We want to add a large CNC router with a vacuum table to our range, for furniture, sign and panel shops that cut full sheets of wood board, plastic and composite. Plan on 40 a year at a middle price. It has to cut anywhere in 2000 x 4000 mm, go right through panels up to 60 mm thick, and hold the sheet by vacuum in six zones that the operator can shut off by hand. Parts should come off within 0.3 mm of the drawing. Customers change tools by hand and use shanks up to 20 mm and cutters up to 2 kg. Expect about 500 N at the cutter, 18,000 rpm, and 40 m/min between cuts in both long directions. Up to 400 kg of sheet may lie spread on the table.

Most of these shops are tight and full of chips. Keep the whole thing, with everything that moves, inside 5.5 x 3.3 m of floor and 2.2 m of height, not counting the cables to the cabinet. Stay under 3 tonnes for ordinary workshop floors, and put the table between 800 and 1000 mm high so that two people can slide a sheet on.

Supply is 380 V three-phase, about 10 kW running without the pumps. Controller, drivers and inverter go in our separate cabinet, and there is a separate operator's console. The vacuum pumps also stand apart, pull to 0.8 bar below atmosphere and arrive with a hose of 76 mm bore. Electrics and emergency stops follow IEC 60204-1.

**Design reasoning**

**What the brief turns into**

The cutter must cover 2000 x 4000 mm with 500 N on it at any point. A 60 mm panel needs a cutter projecting about 65 mm. With 25 mm to lift clear, the collet nut must rise 150 mm above the table. Short cutters need it to come down almost to the table. At 40 m/min the moving mass also has to be caught safely if a limit fails.

**Moving the cutter, not the sheet**

A moving table 4.1 m long needs about 8.1 m of floor for 4 m of travel, against 5.5 m allowed. So the table stands still and a gantry travels over it. The bed is 4740 mm long. The hood overhangs its front by 220 mm at one end of travel, and the bend of the Y cable chain its rear by about 130 mm at the other, so the machine sweeps about 5.09 m.

The Y rails sit on the outer faces of the bed, below the table and under steel cover strips. On top of the bed they would lie in the chips.

**A bed that 40 a year can pay for**

A cast bed this long needs a pattern and a very large planer. At 40 a year, sawn hollow section and laser-cut plate, MIG-welded, need no tooling. Each side has a 150 x 250 x 6 beam on three legs at 1800 mm pitch, with an 80 x 140 x 6 tube on top for the rail. Ten cross members carry the table and the rear deck.

With the head at one end, that side of the gantry weighs about 2.7 kN (estimated masses). On the side beam alone, as a simple 1800 mm span with I = 3.9 x 10^7 mm4, that sags 0.04 mm. The upper tube reduces it.

The frame is stress-relieved and straightened before its 10 mm rail pads go on. Pads and narrow datum strips are then welded and ground together, so only thin strips of a large frame need accurate faces.

**Keeping the beam stiff**

The beam is a 200 x 320 x 8 steel tube, about 170 kg, between joints 2430 mm apart. A level 500 N at mid-span bends it 500 x 2430³ / (48 x 210,000 x 5.5 x 10^7) = 0.013 mm. Acting at table height, 425 mm below the beam's middle, the same force adds about 0.006 mm by twist. An aluminium tube of this section would move three times as far, and the steel feet and rail pads could not be welded to it.

Each upright is a 19 mm side plate with a column, a sloping front plate and a saddle. Only the right saddle is dowelled to the beam. The left has 14.5 mm holes for M12 bolts, which take up 1.25 mm of span either way.

**Three rack drives and one screw**

A 4.2 m ball screw of 40 mm diameter and 40 mm lead must turn at 1000 rpm for 40 m/min, but whips at roughly 550 rpm. Helical racks of module 2 have no such limit. A 20-tooth pinion advances 133.3 mm a turn, so a 3000 rpm motor through 10:1 gives 40 m/min.

Each 1 kW servo gives 3.2 N m x 10 x 0.9 / 0.0212 m = about 1350 N.

- **Y:** with one drive only, 500 N at the far end of the beam would put over 1 kN m on guide blocks 300 mm apart, so both sides are driven. With the head at one end, the nearer drive sees about 475 N of cutting force and some 370 kg, rotors included. At 2 m/s² that is about 1.2 kN against 1350 N.
- **X:** 500 N plus about 185 kg, rotor included, at 2 m/s² is 0.87 kN against 1350 N.
- **Z:** the slide weighs about 33 kg, so 324 N plus 500 N is 0.82 kN. A 2.4 N m servo on a 10 mm lead gives 1350 N. Its 3.2 N m brake holds the slide, which needs about 0.5 N m.

At three times rated torque the gearbox sees about 86 N m and is rated for 100. The size 25 guide blocks are rated at 26.5 kN each.

The gearbox shaft ends 48 mm from its flange. On a flat 12 mm plate outside the side plate it would reach only 1 mm into the rack's width. A milled cup sinks each gearbox through a window instead, and slots set the mesh.

Two rubber buffers at each end of Y take 196 J at half their height. The gantry brings 145 J at full speed, but motors still pushing at their 4000 N peak add 2 x 4000 N x 0.02 m = 160 J. That is too much, and by the same sum the single buffer at each end of X is too small as well: larger ones are needed on both axes.

**Spindle and Z stroke**

A bought air-cooled spindle gives 3.3 N m at 18,000 rpm, or 6.2 kW. On a 12 mm cutter that is 550 N at the edge. Its ER32 collet takes 20 mm shanks. The 200 mm stroke carries the collet nut from 10 to 210 mm above the table. Oversize holes in the spindle plate let it be set upright as seen from the front; fore-and-aft tilt needs shims.

**Holding the sheet**

Four phenolic plates, 20 mm thick on 15 mm backing, make the table. The machine itself can skim them, out to the side edges with a cutter 100 mm wide, and their screw heads lie at least 5 mm down for that. Each plate has two grooved fields about 970 mm square. The front four fields are zones of their own, and the rear four are paired, which makes six.

One field's grooves cover 0.156 m², so 80 kPa pulls 12.4 kN on them. At a friction of 0.2 that holds 2.5 kN sideways. Six ball valves on a welded manifold feed 32 mm hoses.

A part loses vacuum if it leaves grooves in its zone uncovered or a cut right through opens them, so only one with sealing cord round a port, inside its outline, may be cut free; with cord in the outer grooves it must span eight each way, about 530 mm square, to hold 500 N at full vacuum and a friction of 0.2. Programs must leave all other parts joined to the sheet by a thin skin, which keeps the grooves covered.

A vacuum switch on the manifold has the controller stop feed and spindle when the pull drops below 0.7 bar. The grooves inside that cord cover 0.0356 m², so at 0.7 bar the part still holds 0.2 x 70 kPa x 0.0356 m² = about 500 N. That leaves no margin on an assumed friction, which must be measured, and the least part size raised to suit, before release.

**Covers, cables and oil**

Most covers are 1.5 mm sheet, laser-cut, folded and powder-coated. Motor cables and signals run on opposite sides of a divider in both cable chains. Encoder cables pass the terminals unbroken. One pump oils all twelve guide blocks, the ball nut and the three pinions.

**Order of assembly and service**

The finished bed gets rails and racks, then manifold, backing, hoses and table plates. The uprights go onto the guide blocks, the beam onto the uprights, and the carriage, Z slide and spindle follow. The drives come next, then skirts, chains and cables, and the hoods, drive covers and doors last. With its cover off and its plugs out, each drive comes out whole once its four bolts are removed, its adjusting screw is slackened and it is backed off the rack. Hatches in the beam reach the cables at their turns, and the terminal doors lift off.

**Check against the brief**

- Working area: met. X covers 2000 mm, and Y runs 4130 mm, which includes the tool setter.
- 60 mm panels: met by the stroke only, with the nut rising to 210 mm. The cutter fitted projects only 35 mm, so a 20 mm one that projects 65 mm must be added to the parts list. Going right through stays open for parts without cord: the buyer must say whether a skin will do.
- Six zones, 0.8 bar, 76 mm hose: met by layout; leakage to be tested, as the vacuum switch stops work below 0.7 bar.
- 0.3 mm accuracy: to be tested. Rack play of 0.07 mm and gearbox play of 0.03 mm come before any bending. Over 4 m a steel rack also grows about 0.048 mm a degree, so 7 degrees alone miss it; the controller must correct for temperature.
- 500 N: met by the axes. The spindle gives it on cutters up to 13 mm.
- 18,000 rpm and 20 mm shanks: met by the spindle; the collet fitted is 12 mm, and a 20 mm one must be added to the parts list. Running with a 2 kg cutter: to be tested.
- 40 m/min: met on X and Y.
- 400 kg: met. If only five cross members carry it, each sags about 0.08 mm.
- Floor and height: 5.09 x 2.99 m and 1.94 m for the machine alone; with the fence and the dust hose, to be checked.
- Mass: about 2.6 tonnes by estimate; whether the fence and the shoe keep within the other 0.4 is to be checked.
- Table height: met, 900 mm.
- Chips: strips cover the Y rails, but the X rails and rack lie open on the beam; whether wipers are enough there is to be tested, or covers added.
- About 10 kW: to be measured. Motor ratings add up to 9.95 kW at the shafts, so all at full load together would draw more; the controller must then cap the spindle's load.
- IEC 60204-1: a stop button on each upright joins the console's, and the drives brake before power drops. To be tested.
- Middle price: not costed.

Hazards that must go:

- Nothing fences off the moving gantry. Solid panels must keep people out, with interlocked gates at the loading end and along both sides to reach the sheet and the valves, and with stop buttons outside as well; whether the gates fit in 5.5 x 3.3 m, open and shut, is still to be checked.
- There is no dust shoe. One with brushes must go round the cutter and join the shop's extraction, with its hose kept under 2.2 m; its mounting and the hose's way over the full travel are still to be worked out.
- The vacuum switch reads the manifold, not the zones, so it misses a valve left shut or a leak in one zone. Each zone needs a switch of its own behind its valve. The operator must also check the valves and try the sheet by hand before each start.
- The X and Y buffers are too small if the motors still push when a limit fails. Larger ones must go in.

Weak spots I accept:
- The feet have no levelling screws, so an uneven floor needs shims.
- Each X rail has a butt joint that the carriage crosses near the right end.
- A long cutter can reach into the table, so the controller must use the measured tool length.

All four needs are missed: the model that follows still lacks the fence, the shoe, the zone switches and the larger buffers, and it is not released until all are in.

design.py (build123d, millimetres) builds the pieces and their assembly, and ends with product, the parts list, where each made piece names the folder of its shop programs. Its other words: bodies: what moves as one, the first standing still; joins: how the copies of a body hold; joints: a tree, each at 0 in the pose drawn; couples: gears, screws, belts and cables; cables: drawn only; order: each copy with the way it comes from, and how far; show: about six seconds of the product at work; carries: the load of its use; yearly: how many are made in a year; spec: the ratings, loads, sizes and flows of such a product; drives: what moves each axis; tools: tool points with their payload; unit: two parts of one bought reducer or screw; tolerances: datums, sizes and fits that matter, by piece. Part 1 of 5:

FILE: design.py
"""Three-axis gantry router with a six-zone vacuum table."""

import math
from functools import cache

from build123d import *


# x = 0 is the middle of the bed, y = 0 the front edge of the table.
UP, DOWN, RIGHT, LEFT, BACK, FRONT = (0, 0, 1), (0, 0, -1), (1, 0, 0), (-1, 0, 0), (0, 1, 0), (0, -1, 0)
SIDES = (1, -1)  # right, then left
LOW = (Align.CENTER, Align.CENTER, Align.MIN)

# ---- Axes: where they stand, and their travel from there
GANTRY_Y, HEAD_X = 950, -660
X_TRAVEL = 2000
X_RANGE = (-X_TRAVEL / 2 - HEAD_X, X_TRAVEL / 2 - HEAD_X)
Y_RANGE = (-670, 3460)  # 4000 useful, and the way on to the tool setter
Z_TRAVEL, Z_OVERRUN = 200, 5  # between the soft limits, where the collet nut comes down to 10 over the table; from each of them to the buffers
Z_RANGE = (-Z_TRAVEL / 2 - Z_OVERRUN, Z_TRAVEL / 2 + Z_OVERRUN)
TRIP = 2  # past a soft limit, where its switch trips

# ---- Stock and fasteners
SKIN, TRAY_T, PAN_T, LUG_T, CAP_T, WEB_T, PAD_T = 1.5, 2, 3, 5, 6, 10, 10
CLEAR = {4: 4.5, 5: 5.5, 6: 6.6, 8: 9, 10: 11}
COVER_HOLE, VENT = 7.5, 7
COUNTERBORE = {4: (8, 4.5), 6: (11, 7), 8: (15, 9)}
CAP_HEAD = {4: (7, 3), 5: (8.5, 4), 6: (10, 5), 8: (13, 6), 10: (16, 8), 12: (18, 10)}  # ISO 4762: head, key
BUTTON_HEAD = {6: (10.5, 3.3, 4), 8: (14, 4.4, 5)}  # ISO 7380: head, height, key
WASHER_D, WASHER_T = {6: 12, 8: 16, 12: 24}, 1.6  # captive washers
NUT = {4: (7, 3.2), 6: (10, 5.2), 8: (13, 6.8), 12: (18, 6)}  # across flats, height
NUT_COLLAR = 1.8  # ISO 10511, with the nylon ring
LEAD_IN, SHEET_CORNER = 0.5, 8

# ---- Table
TABLE_W, TABLE_Z, PLATE_L, PLATE_T, PLATES = 2100, 900, 1025, 20, 4
GRID, GROOVE, CELLS = 74, 6, 13
FIELD = CELLS * GRID
FIELD_X = (FIELD + GRID) / 2
PORT_X, PORT_Y, PORT_D, SPIGOT_D = 7.5 * GRID, 1.5 * GRID, 28, 40
PLATE_YS = [(k + 0.5) * PLATE_L for k in range(PLATES)]
BACKING_T, TABLE_PAD = 15, (50, 5)  # the pads are ground level on the welded bed
SCREW_EDGE, BORDER_X, TABLE_RECESS = 15, 1015, (13, 13)  # the heads lie 5 under the face, which leaves stock for skimming
TABLE_COLUMNS = (-BORDER_X, -FIELD_X, 0, FIELD_X, BORDER_X)
TABLE_ROWS = (SCREW_EDGE - PLATE_L / 2, 0, PLATE_L / 2 - SCREW_EDGE)
FIELD_SCREWS = [(s * FIELD_X, 0) for s in SIDES]  # these stand in the vacuum
TABLE_SCREWS = [(x, y) for x in TABLE_COLUMNS for y in TABLE_ROWS if (x, y) not in FIELD_SCREWS]
SEAL_RING, SEAL_LIP = (8.25, 11, 1), (6.7, 8.23, 1.3)  # bonded seal M6
PORT_RING, PORT_RING_DEPTH = (50, 5), 4  # O-ring between the two plates, squeezed by a fifth
REBATE_W, STRIP_FLAT, STRIP_LIP = 50, 126, 15
STRIP_X = TABLE_W / 2 - REBATE_W + 1

# ---- Bed; a tube is (width, height, wall, corner radius)
BED_L, BED_X, BED_Z = 4740, 1110, 470
SIDE_TUBE, RAIL_TUBE, CROSS_TUBE = (150, 250, 6, 12), (80, 140, 6, 9), (60, 140, 6, 9)
TIE_TUBE, CROSS_TIE_TUBE, TIE_Z = (80, 40, 6, 9), (100, 100, 4, 8), 115
INNER_X, CROSS_X = BED_X - SIDE_TUBE[0], BED_X - RAIL_TUBE[0]
BAND_Z = BED_Z + SIDE_TUBE[1]
BAND_MID, DECK_Z = BAND_Z + RAIL_TUBE[1] / 2, BAND_Z + RAIL_TUBE[1] + TABLE_PAD[1]
TIE_X, TIE_TOP = BED_X - TIE_TUBE[0] / 2, TIE_Z + TIE_TUBE[1] / 2
TABLE_L = PLATES * PLATE_L
CROSS_YS = sorted([CROSS_TUBE[0] / 2, BED_L - CROSS_TUBE[0] / 2, *(y + step for y in PLATE_YS for step in (SCREW_EDGE, PLATE_L / 2))])
CORNER_W, CORNER_T, CORNER_STEP, DRAIN = 120, 12, 30, (16, 20)
LEG_L, LEG_PITCH, FIRST_LEG = 300, 1800, 435
LEG_YS = [FIRST_LEG + k * LEG_PITCH for k in range(3)]
BAY_YS, BAY_L = [y + LEG_PITCH / 2 for y in LEG_YS[:2]], LEG_PITCH - LEG_L
LEG_SPLAY, LEG_KNEE, LEG_HEEL, LEG_ARCH = 135, 175, 105, 50
FOOT, FOOT_X, ANCHOR_D, ANCHOR_X = (190, 310, 20), 1155, 22, 30
SKIRT_X, SKIRT_FLANGE, SKIRT_GAP, SKIRT_PITCH = 1100, 20, 2, 220
SKIRT_Z, SKIRT_H = (BED_Z + TIE_TOP) / 2, BED_Z - TIE_TOP - 2 * SKIRT_GAP
BATTEN = (50, 280)
SKIRT_SCREW_X = (BAY_L - BATTEN[0]) / 2
DECK_W, DECK_L = 2284, BED_L - TABLE_L - 2
DECK_Y = (BED_L + TABLE_L) / 2
DECK_SCREWS = [(x, s * (DECK_L / 2 + 1 - SCREW_EDGE)) for x in TABLE_COLUMNS for s in SIDES]

# ---- Terminal compartment and its doors
DOOR, DOOR_X, DOOR_Z = (954, 612, 16), 478, 394
FOAM_W, FOAM_T, FOAM_OUT = 10, 6, 4  # the doors' rims squeeze the foam by 30%
STIFFENER, STIFFENER_Y = (220, 14, 14), 25
BOX_Z, BOX_BACK = 82, FIRST_LEG - LEG_L / 2 - PAN_T
LOCK_X, LOCK_Z, LOCK_D, LOCK_FLAT, LOCK_L, LOCK_GRIP, LOCK_PLUG_D = 380, 635, 19, 16, 25, 25.2, 13  # cam lock 19 x 25
LOCK_HEAD, LOCK_NUT, LOCK_CAM, LOCK_SQUARE, KEYWAY = (23, 2.5), (22, 3), (22, 16, 2), 8, (2.3, 7.8, 16)
CAM_RAMP, CAM_LAND = (9, 12, 2.5), 9  # width, length and rise of the ramp that draws the door onto its foam
OPENING_W, OPENING_LOW, OPENING_TOP = 896, 120, LOCK_Z + 12  # the locks' barrels let a shut door lift 2.5 only
DOOR_Y = LUG_T - LOCK_GRIP
HOOK_X, HOOK_H, HOOK_DROP, HOOK_FINGER = 444, 30, 15, 12
CONNECTOR_YS, CONNECTOR_Z, CONNECTOR_CUT, CONNECTOR_HOLES = (175, 95), 300, (112, 35), (130, 32)  # size 24B: signals, then power
CONNECTOR_FLANGE, CONNECTOR_BODY, CONNECTOR_HOOD = (140, 45, 5), (120, 43, 28), 60
SIGNAL_CONDUIT, POWER_CONDUIT = 36, 42.5  # bores 30 and 36.5, each two fifths full
CONDUIT_GLAND, CONDUIT_KNEE = (50, 20), 70
SIGNAL_WAY = [(-1190, 70, 30, 200), *((x, y, SIGNAL_CONDUIT / 2, 400) for x, y in ((-1300, -175), (-1560, -370), (-1900, -560)))]
POWER_TURN_Y, POWER_END = 820, (-1600, 820)  # under the front leg's arch, and out to the left
TERMINAL_X, TERMINAL_Z, TERMINALS, TERMINAL, DIN_RAIL, DIN_HOLES = -760, 460, 32, (8, 60, 42), (330, 35, 7.5), 300
LOOM_Z, LOOM_Y, LOOM_SLOT, TRIM_LIP, TRIM_WALL = 260, 950, (210, 44), 3, 2
STATION, STATION_HOLES, STATION_ENTRY = (68, 68, 53), [(20, 27), (-20, -27)], 20  # on the back of each upright
STOP_BUTTON = [(16, 45, 73), (40, 73, 92)]  # diameter, from, to
STATION_COLLAR, STATION_Z = (29.5, 53, 64), 1020
SETTER_X, SETTER_Y, SETTER_Z, SETTER_HOLES = 900, 4150, 829, [(26, 0), (-26, 0)]  # its pad is 3 under the table's face
SETTER_BRACKET, SETTER_BASE, SETTER_BODY, SETTER_HOLE = (100, 40), (68, 34, 8), [(32, 8, 52), (14, 52, 62), (24, 62, 68)], 44

# ---- Protective earth: M6 studs, wire of 10 mm2
EARTH_STUD, EARTH_D = [(7.5, 0, 1), (6, 1, 12)], 6
EARTH_LUG_HOLE = 6.4  # hole in the palm
EARTH_LUG_B = 11  # palm width
EARTH_LUG_T = 2  # palm thickness
EARTH_LUG_L = 26  # length overall
EARTH_LUG_TUBE = 6.8  # tube diameter
EARTH_LUG_INNER = 4.8  # tube bore
EARTH_LUG_BARREL = 9  # tube length for the crimp
BED_EARTH, UPRIGHT_EARTH_Z, BEAM_EARTH_X, HEAD_EARTH = (-480, 540), 750, -150, (110, 230)

# ---- Vacuum: G1 1/4 valves, hoses of 32 bore
VALVE_X, VALVE_Z, FIRST_VALVE, VALVE_PITCH, STEM_HOLE = 1068, 315, 730, 215, 56
VALVE_YS = [FIRST_VALVE + k * VALVE_PITCH for k in range(6)]
PIPE_D, PIPE_PITCH, PIPE_THREAD = 41.91, 2.309, 17  # G1 1/4
VALVE_L, VALVE_AF, BALL_D, STEM_D, STEM_FLAT, NECK_D, NECK_H = 86, 49, 45, 12, 9, 20, 50
LEVER_L, LEVER_W, LEVER_T, LEVER_CRANK = 115, 22, 4, 24
HOSE_ID, HOSE_OD, HOSE_Z, HOSE_BEND, BARB_L, ELBOW_R, ELBOW_REACH = 32, 40, 405, 100, 40, 30, 50
PORT_FLANGE, TEE_DROP, TEE_ARM, HOSE_CLIP, BARB = (60, 5), 200, 35, (39, 12, 0.8), (33.5, 8)
MANIFOLD_TUBE, MANIFOLD_L, INLET, INLET_Y = (60, 100, 3, 6), 1310, (76, 3, 90), 585
VACUUM_D, VACUUM_PITCH, VACUUM_THREAD, VACUUM_HOLE, VACUUM_Y = 13.157, 1.337, 12, 10, -585  # G1/4, for the vacuum switch
VACUUM_SOCKET, VACUUM_SWITCH = (22, 15), (27, 12, 30, 60)  # the switch: across flats, height of the hexagon, diameter, length
MANIFOLD_FOOT, MANIFOLD_SCREW_Y = (80, 50), 680
MANIFOLD_Z = TIE_TOP + CAP_T + MANIFOLD_TUBE[1] / 2
NIPPLE_Z = MANIFOLD_Z + MANIFOLD_TUBE[1] / 2
NIPPLE_L = VALVE_Z - VALVE_L / 2 + PIPE_THREAD - NIPPLE_Z

# ---- Profile rails and blocks, size 25
RAIL_W, RAIL_H, RAIL_WAIST, RAIL_PITCH, RAIL_HOLE = 23, 22, 16.6, 60, (7, 11, 9)
BLOCK_W, BLOCK_H, BLOCK_L, BLOCK_STEEL, BLOCK_GAP, BLOCK_HOLES, BLOCK_THREAD = 48, 40, 84, 58, 5.5, 35, 8
Y_RAIL_L, Y_RAIL_Y, Y_RAIL_Z, Y_BLOCK = 4590, 2350, 828, 150
X_RAIL_L, X_RAIL_END, X_RAIL_ZS, X_BLOCK = 2460, 240, (1195, 1440), 135  # a short length is butted on at the right
Z_RAIL_L, Z_RAIL_X, Z_RAIL_V, Z_BLOCK_VS = 500, 80, 255, (165, 345)
Y_PAD_W, Y_PAD_Z, X_PAD_W, RACK_PAD = 90, 803, 40, (30, PAD_T)
DATUM_H, DATUM_W = 4, 5.5
Z_GROOVE = (26, 2)  # its wall is the Z rail's datum
Y_SEAT_X = BED_X + PAD_T

# ---- Helical racks and pinions, module 2
MODULE, TEETH, PRESSURE_ANGLE, TOOTH_PITCH, BACKLASH = 2, 20, 20, 20 / 3, 0.07
PITCH_R = TEETH * TOOTH_PITCH / (2 * math.pi)
HELIX = math.acos(math.pi * MODULE / TOOTH_PITCH)
FLANK = math.atan(math.tan(math.radians(PRESSURE_ANGLE)) / math.cos(HELIX))
RACK_W, RACK_BACK, RACK_HOLE_Y, RACK_SCREW_PITCH, RACK_HOLE = 24, 22, 13, 125, (7, 11, 6.5)
Y_RACK_L, Y_RACK_Y, Y_RACK_Z = 4260, 2350, 764
X_RACK_L, X_RACK_Y = 2200, GANTRY_Y + 22
PINION_FROM, PINION_W, PINION_HUB, SET_SCREW_Z = -49, 24, (42, -25, -12), -19
SHAFT_D, SHAFT_END, KEY, KEY_Z, KEY_DEPTH = 22, -48, (32, 6), -30, 3.5  # output shaft of frame 90; DIN 6885 key
PINION_WASHER, SHAFT_THREAD = (26, PAN_T), 19  # the washer takes the teeth's thrust; centre hole DIN 332 M8

# ---- Planetary gearbox, frame 90, and servos, frame 80: (diameter, from, to) off the mounting face
GEARBOX_SQUARE, GEARBOX_FLANGE, GEARBOX_L, GEARBOX_PCD, GEARBOX_SPIGOT, ADAPTER_L, ADAPTER_THREAD = 90, 8, 125, 100, 80, 45, 14
GEARBOX_BODY = [(GEARBOX_SPIGOT - 0.04, -10, 0), (87, GEARBOX_FLANGE, 80)]
GEARBOX_ROOM = [(35.1, -10, 20), (66, 19.9, 70), (48.1, 70, 118.1), (30, 118, 121), (70, 121, 125)]
GEARBOX_OUTPUT = [(SHAFT_D, SHAFT_END, PINION_HUB[2]), (35, PINION_HUB[2], 20), (64, 20, 50)]
GEARBOX_INPUT = [(14, 50.1, 70), (48, 70, 118)]
CLAMP_X, CLAMP_SEAT, CLAMP_SLIT, CLAMP_ACCESS, GEARBOX_CLAMP_Z = 15.5, 5, (1.5, 20), 9.5, 108  # slit hubs with an M5 screw
SERVO_SQUARE, SERVO_FLANGE, SERVO_PCD, SERVO_SPIGOT, SERVO_SHAFT, ROTOR_D, SERVO_RELIEF = 80, 10, 90, 70, (19, 35), 44, 15
SERVO_L, Z_SERVO_L, BRAKE_L, ENCODER_L, ENCODER_D = 122, 104, 38, 28, 74
POWER_SOCKET, ENCODER_SOCKET, SOCKET_R, SOCKET_BACK, PLUG_L, PLUG_THREAD = 23, 17, 56, 20, 42, 10  # M23 and M17 sockets
DRIVE_PLATE, DRIVE_BOLTS, DRIVE_SLOT = (160, 120, 12), (132, 70), 15
DRIVE_CUP, DRIVE_POCKET, DRIVE_WINDOW, DRIVE_CORNER = (106, 106, 18), (94, 94, 21), (108, 118), 8  # the cup reaches through the window toward the rack
GEARBOX_SEAT = DRIVE_PLATE[2] - DRIVE_POCKET[2]
JACK_BLOCK, JACK_Y, JACK_H, JACK_HOLES, JACK_SCREW_L = (50, 16, 20), -75, 9, [(16, 0), (-16, 0)], 40
GUARD_HALF, GUARD_DEPTH, GUARD_TIP, GUARD_FOOT = 45, 44, 11, -87  # keeps fingers out of a pinion's nip
BRUSH_Z, BRUSH_L, BRUSH_UNION = -22, 21.5, 10  # an oiling brush goes through the guard to the teeth

# ---- Gantry; y is taken from the Y pinions
SIDE_X, SIDE_T, SIDE_HALF, SIDE_LOW, SIDE_KNEE = Y_SEAT_X + BLOCK_H, 19, 225, 590, 915
BEAM_TUBE, BEAM_L, BEAM_Y, BEAM_Z = (200, 320, 8, 10), 2688, GANTRY_Y + 80, 1325
BEAM_FRONT, BEAM_BACK = BEAM_Y - BEAM_TUBE[0] / 2, BEAM_Y + BEAM_TUBE[0] / 2
BEAM_LOW, BEAM_TOP = BEAM_Z - BEAM_TUBE[1] / 2, BEAM_Z + BEAM_TUBE[1] / 2
SADDLE, SADDLE_X, SADDLE_T, BEAM_FOOT_T = (250, 200), 1215, 15, 15
SADDLE_Z = BEAM_LOW - BEAM_FOOT_T - SADDLE_T
SADDLE_BOLTS = [(x, y) for x in (-100, 100) for y in (-72, -24, 24, 72)]
SADDLE_DOWELS, SADDLE_DOWEL, DOWEL_DEPTH = [(-100, 0), (100, 0)], (10, 24), 11
SADDLE_HOLE = 14.5  # only the right upright is dowelled; the left one takes up 1.25 of span either way
COLUMN_TUBE, COLUMN_LOW, DUCT_D = (120, 105, 5, 8), 908, 80
COLUMN_X = SIDE_X + SIDE_T + COLUMN_TUBE[1] / 2
SLOPE_FOOT = (-210, SIDE_KNEE)
SLOPE_TOP = (BEAM_FRONT - GANTRY_Y, SADDLE_Z)
SLOPE_L, SLOPE_WIDTHS = math.dist(SLOPE_FOOT, SLOPE_TOP), (28, 148)
GUSSET, GUSSET_Y = (68, 85, 10), 48
COVER_W, COVER_TOP, COVER_BEVEL, COVER_INSET = 336, 905, (70, 82), 2
COVER_LOW = SIDE_LOW - SKIN
COVER_H = COVER_TOP - COVER_LOW
COVER_SCREW_YS, COVER_SCREW_ZS, COVER_SLOT = (-190, 60), (680, 870), (170, 24)
STRIKER, STRIKER_Z, STRIKER_REACH = (30, 25, 64), 801, 34  # a bar that is let into the side plate and welded
STRIKER_Y = SIDE_HALF - STRIKER[0] / 2
Y_STOP_L, Y_STOP_THREAD, Y_BUFFER_X = 50, 19, 1136
X_STOP, X_STOP_X, X_STOP_Z, X_STOP_HOLES, X_BUFFER_H = (32, 118, 41), 1138, 1312, [(0, 42), (0, -42)], 21
# Two Y buffers take 196 J at half their height, against the gantry's 145 J at full speed; two Z buffers take the screw's 4000 N in 11.5
Y_BUFFER, X_BUFFER, Z_BUFFER = (50, 40, 10, 12), (40, 30, 8, 16), (25, 30, 6, 10)  # diameter, height, stud, its length
SENSOR_D, SENSOR_L, SENSOR_GAP, FLAG = 12, 70, 2, (40, 25, 20)  # inductive M12 x 1
Y_SENSOR, X_SENSOR, Z_SENSOR_X = (-130, 650), (140, 200), 48  # the flags and the nut housing pass by their faces
OIL_PUMP, OIL_PUMP_Y, OIL_PUMP_Z, OIL_PUMP_HOLES, OIL_PUMP_TAB = (100, 125, 125), -30, 1200, [(35, 18), (-35, 18)], (32, 5)
OIL_PUMP_OUTLET, OIL_PUMP_TAPER = (22, -14), 55
METER, METER_HOLES = (60, 20, 14), [(20, 0), (-20, 0)]
HEAD_METER, HEAD_METER_HOLES, OUTLET_PITCH = (100, 20, 14), [(44, 0), (-44, 0)], 16
OIL_D, OIL_HOLE, OIL_WINDOW, OIL_WINDOW_Y = 4, 14, 32, 94  # the Y blocks' unions are reached through the windows

# ---- Cable chains
CHAIN_H, CHAIN_PITCH, CHAIN_SIDE, CHAIN_BAR, CHAIN_TAB, CHAIN_SCREW, CHAIN_HOLES = 46, 56, 8, (18, 4), 45, 34, 80
CHAIN_DIVIDER, CABLE_GAP = 3, 1.5
Y_CHAIN_W, Y_CHAIN_R, Y_CHAIN_X, Y_CHAIN_BEND, Y_CHAIN_END = 150, 175, -1340, 2940, GANTRY_Y + 235
Y_CHAIN_START = LEG_YS[1] + CHAIN_SCREW
Y_CHAIN_Z = TIE_TOP + TRAY_T + CHAIN_H / 2
Y_TRAY, Y_TRAY_YS, Y_TRAY_HOLES = (180, 50, LEG_PITCH - 2), (1980, 1980 + LEG_PITCH), (-600, 255)
ARM_TUBE, ARM_L = (60, 40, 6, 9), 320
BRACKET_Y, BRACKET_W, BRACKET_L, BRACKET_H, BRACKET_T, BRACKET_SCREWS = 201, 44, 255, 120, 8, (75, 105)
BRACKET_Z = Y_CHAIN_Z + 2 * Y_CHAIN_R + CHAIN_H / 2
RISER_Y = 135  # where the cables climb through the left drive cover
X_CHAIN_W, X_CHAIN_R, X_CHAIN_START, X_CHAIN_BEND, X_CHAIN_END = 100, 125, 150, 495, 100
X_CHAIN_CAMBER = [(900, 35), (520, 35), (280, 22), (125, 0), (0, 0)]  # the long upper run arches: way from the moving end, rise
X_TRAY, X_TRAY_WALL, X_TRAY_Z, X_TRAY_SCREWS = (132, 55, BEAM_L / 2 - 2), 80, 1236, [(k * 550, 70) for k in (-1, 0, 1)]
X_CHAIN_Y, X_CHAIN_Z = BEAM_BACK + X_TRAY[0] / 2, X_TRAY_Z + TRAY_T + CHAIN_H / 2
BEAM_EXIT = (-250, 1380)
HATCH_XS, HATCH_Z, HAND_HOLE, HATCH, HATCH_HOLES = (COLUMN_X, -400, -COLUMN_X), 1396, 90, 130, 100  # hand holes where the cables turn

# ---- Head: x across, v up from the carriage plate's lower edge, w forward from its back
HEAD_Y, HEAD_Z = BEAM_FRONT - PAD_T - BLOCK_H, 1160
CARRIAGE = (366, 560, 20)
X_BLOCKS = [(s * X_BLOCK, z - HEAD_Z) for z in X_RAIL_ZS for s in SIDES]
Z_BLOCKS = [(s * Z_RAIL_X, v) for v in Z_BLOCK_VS for s in SIDES]
X_STRIKER, X_STRIKER_HOLES = (160, 30, 38), [(40, 0), (-40, 0)]
HOOD_PLAY = 1.5  # on each side, where the hood laps over the rear box; the heads of the rivet nuts fill it at the screws
SHELF, SHELF_SCREWS, SHELF_DUCT, SHELF_DUCT_X = (CARRIAGE[0] - 2 * (SKIN + HOOD_PLAY), 382, 20), (-130, -45, 45, 130), 104, -20
SHELF_Z = BEAM_TOP + RACK_PAD[1] + BLOCK_H + SIDE_T - SHELF[2]  # the X drive stands as far from its rack as the Y drives
SHELF_V = SHELF_Z - HEAD_Z
CHEEK, CHEEK_TIP, CHEEK_UP, CHEEK_ALONG = (255, 150, 15), 45, (52, 127), (40, 230)
CHEEK_X = (SHELF[0] - CHEEK[2]) / 2
P_CLIP, P_CLIP_LEG, P_CLIP_HOLE, P_CLIP_X = (13, 17.6, 14.4), (20, 12, 1.8), (14, 5.3), 120  # holds the spindle's cable
CARRIAGE_METER_V, SLIDE_METER_V, X_OIL_HOLE, X_OIL_PAIR, RACK_OIL_X, Z_OIL_X = 515, 370, (70, 11), 3, -90, -125
SCREW_W, SHOULDER_V, SCREW_D, SCREW_LEAD, THREAD_L = 52, 460, 25, 10, 335  # ball screw 25 x 10
BALL_SCREW = [(20, -THREAD_L - 16, -THREAD_L - 13.3), (19, -THREAD_L - 13.3, -THREAD_L - 12), (20, -THREAD_L - 12, -THREAD_L), (SCREW_D, -THREAD_L, 0), (20, 0, 41), (17, 41, 71)]
NUT_V, NUT_D, NUT_L, NUT_FLANGE, NUT_PCD, NUT_ANGLES = 320, 40, 73, (62, 48, 12), 51, (0, 45, 135, 180, 225, 315)
Z_SENSOR = (Z_SENSOR_X, NUT_V + Z_TRAVEL / 2 + TRIP)
Z_BUFFERS = [(s * 41, -17) for s in SIDES]  # about the screw; the nut housing meets a pair at each end
THRUST_BEARING, END_BEARING = (20, 33.5, 47, 14), (20, 31, 42, 12)  # 7204 B and 6004: bore, ball circle, outside, width
LOCK_RING, COUPLING, COUPLING_Z, COUPLING_CLAMPS = (32, 11), (50, 60), 45, (10, 50)
CIRCLIP_T = 1.2  # ring thickness
CIRCLIP_LUG = 4  # height of the lugs, across the ring
CIRCLIP_B = 2.6  # ring's width opposite the gap
CIRCLIP_HOLE = 2  # plier holes
CIRCLIP_WIDE = 4  # width of a lug, along the ring
CIRCLIP_GROOVE = 19  # groove diameter
CIRCLIP_GAP = 3.6  # gap between the lugs, fitted
HOUSING_W, HOUSING_FRONT, HOUSING_LIP, HOUSING_THROAT, END_HOUSING_T, WING_X = 108, 30, 5, 38, 20, 44
HOUSING_BACK, HOUSING_T = SCREW_W - CARRIAGE[2], HOUSING_LIP + 2 * THRUST_BEARING[3] - 0.5  # the cap bears on the rings, not on the housing
HOUSING_VS = (SHOULDER_V - HOUSING_LIP + HOUSING_T / 2, SHOULDER_V - THREAD_L - END_HOUSING_T / 2)
HOUSING_DOWEL, HOUSING_DOWEL_X = (6, 20), 32
BEARING_CAP, BEARING_CAP_HOLES = (58, 58, 8), 44
NUT_HOUSING_T, NUT_HOUSING_BACK, NUT_HOUSING_HOLES = 60, 27, (80, 26)
MOTOR_PLATE, MOTOR_PLATE_SCREWS = (170, 100, 15), (-72, -52, 52, 72)
RISER, Z_SEAT_W = (48, 240, 27), CARRIAGE[2] - Z_GROOVE[1]
Z_BLOCK_RECESS = 9
SLIDE, SLIDE_V = (220, 430, 20), -35
SLIDE_W = Z_SEAT_W + BLOCK_H + RISER[2]
TRAM_PLATE, TRAM_HOLE = (190, 300, 15), 9.5
TRAM_SCREWS = [(s * 80, v) for s in SIDES for v in (25, 110, 265)]
SPINDLE_SCREWS = [(s * 40, v) for s in SIDES for v in (40, 140, 240)]
SPINDLE_BODY, SPINDLE_CORNER, SPINDLE_BOX, SPINDLE_BOX_Z, SPINDLE_PANEL = (120, 140, 300), 8, (76, 40, 80), 215, (84, 46, 140)
SPINDLE_ROUNDS = [(112, -22, 0), (96, -60, -22), (116, 300, 365)]  # bearing flange, nose, fan cowl
SPINDLE_ROOM = [(45.1, -60, 20), (66, 19.9, 240.1), (30.1, 240, 320)]
SPINDLE_SHAFT = [(40, -105, -85), (45, -85, 20), (64, 20, 240), (30, 240, 315)]
COLLET_NUT, COLLET, CUTTER = (50, -115, -92), (32, 22, -108, -72), (12, -150, -80)  # ER32
SPINDLE_W = SLIDE_W + SLIDE[2] + TRAM_PLATE[2] + SPINDLE_BODY[1] / 2

# ---- Hood, from the lower edge of its front, and its rear box
HOOD_W, HOOD_Y, HOOD_Z, HOOD_H, HOOD_D, HOOD_BEVEL = CARRIAGE[0] + 2 * SKIN, GANTRY_Y - 500, 1398, 540, 482, 22
HOOD_STEP, HOOD_SKIRT, HOOD_TOE = 152, 208, 45
HOOD_BACK = HEAD_Y - HOOD_Y
HOOD_SCREW_VS, HOOD_TIE = (160, 420), (HEAD_Y + 19, 1850)  # the top screws tie the hood to the rear box
RIVET_NUT_HEAD, RIVET_NUT_BODY, RIVET_NUT_NECK = (13, 0, HOOD_PLAY), (9, -14, 0), (7.2, -7.5, HOOD_PLAY)  # blind rivet nut M6
SCREEN, SCREEN_SCREWS, SCREEN_HOLE, SCREEN_PITCH = (310, 66), [(90, 40), (-90, 40)], 5, 8
LOUVRE, LOUVRE_PITCH, FRONT_LOUVRES, SIDE_LOUVRES, SLANT_LOUVRES = (58, 9), 80, (84, 465), (200, 462), (185, -8)
REAR_W, REAR_D, REAR_H, REAR_BEVEL, REAR_LAP, REAR_SCREWS = SHELF[0] + 2 * SKIN, 402, 390, 18, 16, [(60, 24), (210, 24)]
REAR_Y, REAR_Z = HEAD_Y + 1, SHELF_Z + SHELF[2] - REAR_LAP


# ======== Helpers
def frame(origin, z=UP, x=None):
    """A place whose z axis points along z, and whose x axis points along x."""
    return Location(Plane(origin, x_dir=x or (BACK if abs(z[0]) == 1 else RIGHT), z_dir=z))


def four(a, b=None):
    return [(i * a / 2, j * (b or a) / 2) for i in SIDES for j in SIDES]


def circle_of(d, angles=(45, 135, 225, 315)):
    return [(d / 2 * math.cos(math.radians(a)), d / 2 * math.sin(math.radians(a))) for a in angles]


def row(length, pitch, y=0):
    """Evenly spaced places along a rail or rack, about its middle."""
    count = int((length - 2 * SCREW_EDGE) // pitch) + 1
    return [((k - (count - 1) / 2) * pitch, y) for k in range(count)]


def about(centres, pattern):
    return [(a + x, b + y) for a, b in centres for x, y in pattern]


def level(points, z):
    return [(x, y, z) for x, y in points]


def holes(points, d, depth=None, face=UP):
    with Locations(*[frame(p, face) for p in points]):
        Hole(d / 2, depth)


def counterbores(points, thread, face=UP, depth=None):
    with Locations(*[frame(p, face) for p in points]):
        CounterBoreHole(CLEAR[thread] / 2, COUNTERBORE[thread][0] / 2, depth or COUNTERBORE[thread][1])


def seat(point, d, depth=None):
    """A bore with a lead-in chamfer."""
    with Locations(point):
        CounterSinkHole(d / 2, d / 2 + LEAD_IN, depth, 90)


def rounds(steps, mode=Mode.ADD):
    for d, start, end in steps:
        with Locations((0, 0, start)):
            Cylinder(d / 2, end - start, align=LOW, mode=mode)


def outline(points, plane=Plane.XY):
    area = sum(a[0] * b[1] - a[1] * b[0] for a, b in zip(points, points[1:] + points[:1]))
    with BuildSketch(plane) as sketch:
        Polygon(*(points if area > 0 else points[::-1]), align=None)
    return sketch.sketch


def hexagon(flats, z=0):
    with BuildSketch(Plane.XY.offset(z)) as sketch:
        RegularPolygon(flats / 2, 6, major_radius=False)
    return sketch.sketch


def tube_section(w, h, wall, r):
    with BuildSketch(Plane.YZ) as sketch:
        RectangleRounded(w, h, r)
        RectangleRounded(w - 2 * wall, h - 2 * wall, r - wall, mode=Mode.SUBTRACT)
    return sketch.sketch


def folded_section(points, t, plane=Plane.XY, radius=None):
    """Sheet of thickness t inside a line that turns left at each bend; the inner radius is t unless given."""
    outer = [Vector(p) for p in points]
    normals = [Vector(0, 0, 1).cross(b - a).normalized() for a, b in zip(outer, outer[1:])]
    inner = [p + (m + n) * (t / (1 + m.dot(n))) for p, m, n in zip(outer, normals[:1] + normals, normals + normals[-1:])]
    with BuildSketch(plane) as sketch:
        with BuildLine():
            Polyline(*outer, *inner[::-1], close=True)
        make_face()
        for corners, r in ((inner, radius or t), (outer, (radius or t) + t)):
            fillet([sketch.vertices().sort_by_distance(p)[0] for p in corners[1:-1]], r)
    return sketch.sketch


# ======== Bed
def make_side_beam():
    with BuildPart() as beam:
        extrude(tube_section(*SIDE_TUBE), BED_L / 2, both=True)
    return beam.part


def make_side_beam_cap():
    with BuildPart() as cap:
        with BuildSketch():
            RectangleRounded(SIDE_TUBE[0], SIDE_TUBE[1], SIDE_TUBE[3])
            with Locations((0, -SIDE_TUBE[1] / 2)):
                Rectangle(*DRAIN, mode=Mode.SUBTRACT)  # vents and drains the tube
        extrude(amount=CAP_T)
    return cap.part


def make_rail_tube():
    with BuildPart() as tube:
        extrude(tube_section(*RAIL_TUBE), BED_L / 2, both=True)
        holes([(0, RAIL_TUBE[0] / 2, 0)], VENT, 2 * RAIL_TUBE[2], BACK)
    return tube.part


def make_corner_plate(hole=Y_BUFFER[2]):
    w, h = RAIL_TUBE[:2]
    with BuildPart() as plate:
        extrude(outline([(0, 0), (w, 0), (w, CORNER_STEP), (CORNER_W, CORNER_STEP), (CORNER_W, h), (0, h)]), CORNER_T)
        fillet(plate.edges().filter_by(Axis.Z).group_by(Axis.X)[-1], CORNER_T / 2)
        holes([(Y_BUFFER_X - CROSS_X, STRIKER_Z - BAND_Z)], hole)
    return plate.part


def make_rear_corner_plate():
    return make_corner_plate(CLEAR[10])


def make_y_rail_pad():
    with BuildPart() as pad:
        Box(Y_RAIL_L, Y_PAD_W, PAD_T, align=LOW)
        with Locations((0, -Y_PAD_Z)):
            holes(row(Y_RAIL_L, RAIL_PITCH, Y_RAIL_Z), 6)
            holes(about([(Y_RACK_Y - Y_RAIL_Y, Y_RACK_Z)], row(Y_RACK_L, RACK_SCREW_PITCH, RACK_HOLE_Y)), 6)
    return pad.part


def make_y_datum_strip(length=Y_RAIL_L):
    """Stitch-welded along its back; the flank that locates the rail or rack is ground with the pad."""
    with BuildPart() as strip:
        Box(length, DATUM_H, DATUM_W, align=LOW)
    return strip.part


def make_table_pad():
    with BuildPart() as pad:
        Box(2 * CROSS_X, *TABLE_PAD, align=LOW)
        holes([(x, s * SCREW_EDGE) for x in TABLE_COLUMNS for s in SIDES], CLEAR[6])
    return pad.part


def make_cross_member():
    with BuildPart() as member:
        extrude(tube_section(*CROSS_TUBE), CROSS_X, both=True)
        holes([(x, s * SCREW_EDGE, CROSS_TUBE[1] / 2) for x in TABLE_COLUMNS for s in SIDES], 6, 2 * CROSS_TUBE[2])
    return member.part


def make_leg_cheek():
    top, toe = SIDE_TUBE[0], SIDE_TUBE[0] + LEG_SPLAY
    with BuildPart() as cheek:
        extrude(outline([(0, LEG_ARCH), (LEG_HEEL, LEG_ARCH), (LEG_HEEL, FOOT[2]), (toe, FOOT[2]), (toe, LEG_KNEE), (top, BED_Z), (0, BED_Z)]), WEB_T)
    return cheek.part


def make_leg_web(low=FOOT[2]):
    with BuildPart() as web:
        Box(LEG_L - 2 * WEB_T, BED_Z - low, WEB_T, align=(Align.CENTER, Align.MAX, Align.MIN))
    return web.part


def make_leg_back():
    return make_leg_web(LEG_ARCH)


def make_foot():
    with BuildPart() as foot:
        with BuildSketch():
            RectangleRounded(*FOOT[:2], WEB_T / 2)
        extrude(amount=FOOT[2])
        holes([(ANCHOR_X, 0)], ANCHOR_D)  # for a floor anchor
    return foot.part


def make_side_tie():
    with BuildPart() as tie:
        extrude(tube_section(*TIE_TUBE), BAY_L / 2, both=True)
        holes([(s * MANIFOLD_SCREW_Y, TIE_X - VALVE_X, TIE_TUBE[1] / 2) for s in SIDES], 6, 2 * TIE_TUBE[2])
    return tie.part


def make_cross_tie():
    with BuildPart() as tie:
        extrude(tube_section(*CROSS_TIE_TUBE), INNER_X, both=True)
        holes([(0, 0, -CROSS_TIE_TUBE[1] / 2)], VENT, 2 * CROSS_TIE_TUBE[2], DOWN)
    return tie.part


def make_skirt_batten():
    with BuildPart() as batten:
        Box(*BATTEN, CAP_T, align=LOW)
        holes([(0, s * SKIRT_PITCH / 2) for s in SIDES], 6)
    return batten.part


def make_skirt():
    with BuildPart() as skirt:
        extrude(folded_section([(SKIRT_H / 2, -SKIRT_FLANGE), (SKIRT_H / 2, 0), (-SKIRT_H / 2, 0)], SKIN, Plane.YZ), BAY_L / 2 - SKIRT_GAP, both=True)
        holes(four(2 * SKIRT_SCREW_X, SKIRT_PITCH), COVER_HOLE)
    return skirt.part


def make_valve_skirt():
    with BuildPart() as skirt:
        add(make_skirt())
        holes([(y - BAY_YS[0], VALVE_Z - SKIRT_Z) for y in VALVE_YS], STEM_HOLE)
    return skirt.part


def make_cable_skirt():
    with BuildPart() as skirt:
        add(make_skirt())
        with BuildSketch():
            with Locations((BAY_YS[0] - LOOM_Y, LOOM_Z - SKIRT_Z)):
                SlotOverall(*LOOM_SLOT)
        extrude(amount=-SKIN, mode=Mode.SUBTRACT)
    return skirt.part


def make_rear_deck():
    with BuildPart() as deck:
        with BuildSketch():
            RectangleRounded(DECK_W, DECK_L, SHEET_CORNER)
        extrude(amount=PAN_T)
        holes(DECK_SCREWS, COVER_HOLE)
        holes([(SETTER_X, SETTER_Y - DECK_Y)], SETTER_HOLE)
    return deck.part


def make_setter_bracket():
    with BuildPart() as bracket:
        Box(*SETTER_BRACKET, WEB_T, align=LOW)
        holes(SETTER_HOLES, 5)
    return bracket.part


def make_home_flag():
    with BuildPart() as flag:
        Box(*FLAG, align=LOW)
    return flag.part


def make_y_stop():
    """Stands between a rear buffer and its corner plate; it comes off to let the guide blocks on."""
    with BuildPart() as stop:
        Cylinder(Y_BUFFER[0] / 2, Y_STOP_L, align=LOW)
        holes([(0, 0, Y_STOP_L)], Y_BUFFER[2], Y_STOP_THREAD)
        holes([(0, 0, 0)], 10, Y_STOP_THREAD, DOWN)
    return stop.part


def make_tray_arm():
    with BuildPart() as arm:
        extrude(tube_section(*ARM_TUBE), ARM_L)
        holes([(-Y_CHAIN_X - BED_X + s * CHAIN_HOLES / 2, 0, ARM_TUBE[1] / 2) for s in SIDES], 6, 2 * ARM_TUBE[2])
    return arm.part


def make_y_chain_tray():
    w, h, length = Y_TRAY
    with BuildPart() as tray:
        extrude(folded_section([(-w / 2, h), (-w / 2, 0), (w / 2, 0), (w / 2, h)], TRAY_T, Plane.YZ), length / 2, both=True)
        fillet(tray.edges().filter_by(Axis.Y).group_by(Axis.Z)[-1], SHEET_CORNER)
        holes([(x, s * CHAIN_HOLES / 2) for x in Y_TRAY_HOLES for s in SIDES], COVER_HOLE)
    return tray.part


# ======== Terminal compartment
def make_door_frame():
    with BuildPart() as plate:
        with BuildSketch():
            Rectangle(2 * INNER_X, BAND_Z - BOX_Z, align=(Align.CENTER, Align.MIN))
            with Locations(*[(s * DOOR_X, OPENING_LOW - BOX_Z) for s in SIDES]):
                Rectangle(OPENING_W, OPENING_TOP - OPENING_LOW, align=(Align.CENTER, Align.MIN), mode=Mode.SUBTRACT)
        extrude(amount=LUG_T)
    return plate.part


def make_compartment_pan():
    h, seats = BAND_Z - BOX_Z, [Plane((-INNER_X, y - LUG_T, CONNECTOR_Z - BOX_Z), DOWN, LEFT) for y in CONNECTOR_YS]
    with BuildPart() as pan:
        extrude(folded_section([(-INNER_X, h), (-INNER_X, 0), (INNER_X, 0), (INNER_X, h)], PAN_T, Plane.XZ), BOX_BACK - LUG_T, dir=BACK)
        with BuildSketch(*seats):
            RectangleRounded(*CONNECTOR_CUT, PAN_T)
            with Locations(*four(*CONNECTOR_HOLES)):
                Circle(CLEAR[4] / 2)
        extrude(amount=-PAN_T, mode=Mode.SUBTRACT)
    return pan.part


def make_compartment_roof():
    with BuildPart() as roof:
        Box(2 * (INNER_X - PAN_T), BOX_BACK - LUG_T, PAN_T, align=(Align.CENTER, Align.MIN, Align.MIN))
    return roof.part


def make_wall_stiffener():
    with BuildPart() as bar:
        Box(*STIFFENER, align=LOW)
    return bar.part


def make_compartment_back():
    with BuildPart() as back:
        with BuildSketch():
            Rectangle(2 * INNER_X, BAND_Z - BOX_Z, align=(Align.CENTER, Align.MIN))
            with Locations((TERMINAL_X, LOOM_Z - BOX_Z)):
                SlotOverall(*LOOM_SLOT, mode=Mode.SUBTRACT)
        extrude(amount=PAN_T)
        holes([(TERMINAL_X + s * DIN_HOLES / 2, TERMINAL_Z - BOX_Z) for s in SIDES], CLEAR[4])
        holes([(BED_EARTH[0], BED_EARTH[1] - BOX_Z)], CLEAR[6])
    return back.part


def make_door():
    w, h, d = DOOR[0] / 2, DOOR[1] / 2, DOOR[2]
    with BuildPart() as door:
        extrude(folded_section([(w, -d), (w, 0), (-w, 0), (-w, -d)], SKIN, Plane.XZ), h - 3 * SKIN, both=True)
        extrude(folded_section([(h, -d), (h, 0), (-h, 0), (-h, -d)], SKIN, Plane.YZ), w - 3 * SKIN, both=True)
        with BuildSketch():  # two flats keep each lock from turning
            with Locations(*[(s * LOCK_X, LOCK_Z - DOOR_Z) for s in SIDES]):
                add(lock_section(0.2))
        extrude(amount=-SKIN, mode=Mode.SUBTRACT)
    return door.part


def make_door_hook():
    throat = LOCK_GRIP - SKIN
    tip = throat + HOOK_FINGER
    with BuildPart() as hook:
        extrude(outline([(0, 0), (throat, 0), (throat, -HOOK_DROP / 2), (throat + LUG_T, -HOOK_DROP), (tip, -HOOK_DROP), (tip, HOOK_H / 2), (0, HOOK_H)]), PAN_T)
    return hook.part


# ======== Table and vacuum
def make_table_plate():
    with BuildSketch() as field:  # grooves for the vacuum and the sealing cord
        RectangleRounded(FIELD + GROOVE, FIELD + GROOVE, GROOVE / 2)
        with GridLocations(GRID, GRID, CELLS, CELLS):
            Rectangle(GRID - GROOVE, GRID - GROOVE, mode=Mode.SUBTRACT)
    with BuildPart() as plate:
        Box(TABLE_W, PLATE_L, PLATE_T, align=LOW)
        holes([(s * PORT_X, PORT_Y) for s in SIDES], PORT_D)
        holes(TABLE_SCREWS, COVER_HOLE)
        holes(FIELD_SCREWS, CLEAR[6])
        holes(level(TABLE_SCREWS + FIELD_SCREWS, PLATE_T), *TABLE_RECESS)
        extrude([Pos(s * FIELD_X, 0, PLATE_T) * field.face() for s in SIDES], -GROOVE, mode=Mode.SUBTRACT)
    return plate.part


def make_backing_plate():
    with BuildPart() as plate:
        Box(TABLE_W, PLATE_L, BACKING_T, align=LOW)
        with Locations(*[(s * TABLE_W / 2, 0, BACKING_T) for s in SIDES]):  # rebates for the rail covers
            Box(2 * REBATE_W, PLATE_L, 2 * PAN_T, mode=Mode.SUBTRACT)
        holes([(s * PORT_X, PORT_Y) for s in SIDES], SPIGOT_D)
        holes(TABLE_SCREWS + FIELD_SCREWS, COVER_HOLE)
        with BuildSketch(Plane.XY.offset(BACKING_T)):  # grooves for the O-rings
            with Locations(*[(s * PORT_X, PORT_Y) for s in SIDES]):
                Circle((sum(PORT_RING) + GROOVE) / 2)
                Circle((sum(PORT_RING) - GROOVE) / 2, mode=Mode.SUBTRACT)
        extrude(amount=-PORT_RING_DEPTH, mode=Mode.SUBTRACT)
    return plate.part


def make_rail_cover():
    with BuildPart() as cover:
        extrude(folded_section([(STRIP_FLAT + STRIP_LIP, -STRIP_LIP), (STRIP_FLAT, 0), (0, 0)], PAN_T, Plane.XZ), PLATE_L - 0.5, both=True)
        fillet(cover.faces().sort_by(Axis.Z)[0].edges().group_by(SortBy.LENGTH)[0], SHEET_CORNER)
        holes([(BORDER_X - STRIP_X, s * PLATE_L / 2 + y) for s in SIDES for y in TABLE_ROWS], COVER_HOLE)
    return cover.part


def make_manifold():
    w, h, wall, _ = MANIFOLD_TUBE
    with BuildPart() as manifold:
        extrude(tube_section(*MANIFOLD_TUBE), MANIFOLD_L / 2, both=True)
        holes([(y - BAY_YS[0], 0, h / 2) for y in VALVE_YS], HOSE_ID, 2 * wall)
        holes([(INLET_Y, w / 2, 0)], INLET[0] - 2 * INLET[1], 2 * wall, BACK)
        holes([(VACUUM_Y, w / 2, 0)], VACUUM_HOLE, 2 * wall, BACK)
    return manifold.part


def make_manifold_cap():
    with BuildPart() as cap:
        with BuildSketch():
            RectangleRounded(MANIFOLD_TUBE[0], MANIFOLD_TUBE[1], MANIFOLD_TUBE[3])
        extrude(amount=PAN_T)
    return cap.part


def make_manifold_inlet():  # takes the pump's hose of 76 bore
    with BuildPart() as inlet:
        Cylinder(INLET[0] / 2, INLET[2], align=LOW)
        Hole(INLET[0] / 2 - INLET[1])
    return inlet.part


def make_manifold_foot():
    with BuildPart() as foot:
        with Locations((SCREW_EDGE, 0)):
            Box(*MANIFOLD_FOOT, CAP_T, align=(Align.MAX, Align.CENTER, Align.MIN))
        Hole(COVER_HOLE / 2)
    return foot.part


# ======== Gantry
def drive_window(points):
    with BuildSketch() as sketch:
        with Locations(*points):
            RectangleRounded(*DRIVE_WINDOW, DRIVE_CORNER)
    return sketch.sketch


def make_side_plate():
    """Origin on its lower edge, under the pinion."""
    back, pinion = BEAM_BACK - GANTRY_Y, [(0, Y_RACK_Z - PITCH_R)]
    edge = [(-SIDE_HALF, SIDE_LOW), (SIDE_HALF, SIDE_LOW), (SIDE_HALF, COVER_TOP), (back, COVER_TOP), (back, SADDLE_Z), SLOPE_TOP, SLOPE_FOOT, (-SIDE_HALF, COVER_TOP)]
    with BuildPart() as plate:
        extrude(outline(about([(0, -SIDE_LOW)], edge)), SIDE_T)
        extrude(drive_window(about([(0, -SIDE_LOW)], pinion)), SIDE_T, mode=Mode.SUBTRACT)
        with Locations((0, -SIDE_LOW)):
            holes(about([(s * Y_BLOCK, Y_RAIL_Z) for s in SIDES], four(BLOCK_HOLES)), CLEAR[6])
            holes(about(pinion, four(*DRIVE_BOLTS)), 8)
            holes(about(about(pinion, [(0, JACK_Y)]), JACK_HOLES), 6)
            with Locations(*[(s * STRIKER_Y, STRIKER_Z) for s in SIDES]):  # notches for the strikers
                Box(STRIKER[0], STRIKER[1] + 0.2, SIDE_T, align=LOW, mode=Mode.SUBTRACT)
            holes([Y_SENSOR], SENSOR_D)
            holes([(BRACKET_Y, BRACKET_Z + z) for z in BRACKET_SCREWS], 6)
            holes(about([(0, Y_RAIL_Z)], METER_HOLES), 4)
            holes([(s * OIL_WINDOW_Y, Y_RAIL_Z) for s in SIDES], OIL_WINDOW)
        holes([(y, 0, SIDE_T / 2) for y in COVER_SCREW_YS], 6, 15, FRONT)
        holes([(SIDE_HALF, z - SIDE_LOW, SIDE_T / 2) for z in COVER_SCREW_ZS], 6, 15, RIGHT)
    return plate.part


def make_y_block_datum_strip():  # welded without a break over each guide block; the gantry stands on the blocks' flanks by it
    return make_y_datum_strip(2 * Y_BLOCK + BLOCK_STEEL)


def make_upright_front():
    with BuildPart() as plate:
        extrude(outline([(0, 0), (SLOPE_WIDTHS[0], 0), (SLOPE_WIDTHS[1], SLOPE_L), (0, SLOPE_L)]), WEB_T / 2, both=True)
    return plate.part


def make_upright_column():
    with BuildPart() as column:
        extrude(tube_section(*COLUMN_TUBE), SADDLE_Z - COLUMN_LOW)
        with Locations((STATION_Z - COLUMN_LOW, -COLUMN_TUBE[0] / 2)):  # for the emergency stop
            holes([(up, 0, -across) for across, up in STATION_HOLES], 4, 2 * COLUMN_TUBE[2], FRONT)
            holes([(0, 0, 0)], STATION_ENTRY, 2 * COLUMN_TUBE[2], FRONT)
    return column.part


def make_upright_gusset():
    w, h, nose = GUSSET
    with BuildPart() as gusset:
        extrude(outline([(0, 0), (0, -h), (nose, -h), (w, -nose), (w, 0)]), WEB_T / 2, both=True)
    return gusset.part


def make_upright_saddle(t=SADDLE_T, bolt=SADDLE_HOLE, dowel_depth=DOWEL_DEPTH):
    with BuildPart() as plate:
        Box(*SADDLE, t, align=LOW)
        holes(SADDLE_BOLTS, bolt)
        holes(level(SADDLE_DOWELS, t), SADDLE_DOWEL[0], dowel_depth)
        holes([(COLUMN_X - SADDLE_X, 0)], DUCT_D + 2 * (TRIM_LIP + TRIM_WALL))  # clears the grommet in the beam's floor
    return plate.part

def make_beam_foot():
    return make_upright_saddle(BEAM_FOOT_T, 12, BEAM_FOOT_T)


def make_beam():
    w, h, wall, _ = BEAM_TUBE
    with BuildPart() as beam:
        extrude(tube_section(*BEAM_TUBE), BEAM_L / 2, both=True)
        holes([(s * COLUMN_X, 0, -h / 2) for s in SIDES], DUCT_D, 2 * wall, DOWN)  # cable ways
        holes([(BEAM_EXIT[0], w / 2, BEAM_EXIT[1] - BEAM_Z)], DUCT_D, 2 * wall, BACK)
        holes([(s * BEAM_L / 4 + x, w / 2, X_TRAY_Z + z - BEAM_Z) for s in SIDES for x, z in X_TRAY_SCREWS], 6, 2 * wall, BACK)
        holes([(s * X_STOP_X, -w / 2, X_STOP_Z + z - BEAM_Z) for s in SIDES for _, z in X_STOP_HOLES], 8, 2 * wall, FRONT)
        holes([(BEAM_EARTH_X, w / 2, BEAM_EXIT[1] - BEAM_Z)], 6, 2 * wall, BACK)
        with Locations(*[(x, w / 2, HATCH_Z - BEAM_Z) for x in HATCH_XS]):
            holes([(0, 0, 0)], HAND_HOLE, 2 * wall, BACK)
            holes([(x, 0, z) for x, z in four(HATCH_HOLES)], 6, 2 * wall, BACK)
    return beam.part


def make_beam_hatch():
    with BuildPart() as hatch:
        with BuildSketch():
            RectangleRounded(HATCH, HATCH, SHEET_CORNER)
        extrude(amount=TRAY_T)
        holes(four(HATCH_HOLES), COVER_HOLE)
    return hatch.part


def make_right_beam_cap():
    with BuildPart() as cap:
        with BuildSketch():
            RectangleRounded(BEAM_TUBE[0], BEAM_TUBE[1], BEAM_TUBE[3])
        extrude(amount=CAP_T)
    return cap.part


def make_left_beam_cap():
    with BuildPart() as cap:
        add(make_right_beam_cap())
        with Locations((-OIL_PUMP_Y, OIL_PUMP_Z - BEAM_Z)):
            holes(OIL_PUMP_HOLES, 6)
            holes([(0, OIL_PUMP_OUTLET[1])], OIL_PUMP_OUTLET[0])
    return cap.part


def make_x_rail_pad():
    with BuildPart() as pad:
        Box(BEAM_L, X_PAD_W, PAD_T, align=LOW)
        holes(row(X_RAIL_L, RAIL_PITCH), 6)
    return pad.part


def make_x_rack_pad():
    with BuildPart() as pad:
        Box(X_RACK_L, *RACK_PAD, align=LOW)
        holes(row(X_RACK_L, RACK_SCREW_PITCH), 6)
    return pad.part


def make_x_rail_datum_strip():
    return make_y_datum_strip(X_RAIL_L)


def make_x_rack_datum_strip():
    return make_y_datum_strip(X_RACK_L)


def make_x_stop():
    with BuildPart() as stop:
        Box(*X_STOP, align=LOW)
        fillet(stop.edges().filter_by(Axis.Z), 4)
        counterbores(level(X_STOP_HOLES, X_STOP[2]), 8)
        holes([(-X_STOP[0] / 2, 0, X_BUFFER_H)], 8, 22, LEFT)
    return stop.part


def make_x_chain_tray():
    w, h, length = X_TRAY
    with BuildPart() as tray:
        extrude(folded_section([(0, X_TRAY_WALL), (0, 0), (w, 0), (w, h)], TRAY_T, Plane.YZ), length / 2, both=True)
        fillet(tray.edges().filter_by(Axis.Y).group_by(Axis.Y)[-1], SHEET_CORNER)
        holes([(x, 0, z) for x, z in X_TRAY_SCREWS], COVER_HOLE, 2 * TRAY_T, FRONT)
        holes([(X_CHAIN_START - CHAIN_SCREW - BEAM_L / 4, (w + s * CHAIN_HOLES) / 2) for s in SIDES], CLEAR[6])
    return tray.part


def make_y_striker():
    with BuildPart() as striker:
        Box(*STRIKER, align=LOW)
    return striker.part


def make_y_chain_bracket():
    with BuildPart() as bracket:
        extrude(folded_section([(0, BRACKET_H), (0, 0), (BRACKET_L, 0)], BRACKET_T, Plane.XZ, 1.25 * BRACKET_T), BRACKET_W / 2, both=True)
        holes([(0, 0, z) for z in BRACKET_SCREWS], CLEAR[6], face=LEFT)
        holes([(BRACKET_T - SIDE_X - Y_CHAIN_X + s * CHAIN_HOLES / 2, 0) for s in SIDES], 6)
    return bracket.part


def make_drive_plate():
    """A flanged cup; the gearbox is screwed to its floor."""
    with BuildPart() as plate:
        with BuildSketch():
            RectangleRounded(*DRIVE_PLATE[:2], 6)
            with Locations(*four(*DRIVE_BOLTS)):  # the slots set the pinion's mesh
                SlotOverall(DRIVE_SLOT, CLEAR[8], rotation=90, mode=Mode.SUBTRACT)
        extrude(amount=DRIVE_PLATE[2])
        with BuildSketch():
            RectangleRounded(*DRIVE_CUP[:2], DRIVE_CORNER)
        extrude(amount=-DRIVE_CUP[2])
        with BuildSketch(Plane.XY.offset(GEARBOX_SEAT)):
            RectangleRounded(*DRIVE_POCKET[:2], DRIVE_CORNER)
        extrude(amount=DRIVE_POCKET[2], mode=Mode.SUBTRACT)
        seat((0, 0, GEARBOX_SEAT), GEARBOX_SPIGOT)
        holes(circle_of(GEARBOX_PCD), 6)
    return plate.part


def make_pinion_washer():
    with BuildPart() as washer:
        Cylinder(PINION_WASHER[0] / 2, PINION_WASHER[1], align=LOW)
        Hole(CLEAR[8] / 2)
    return washer.part
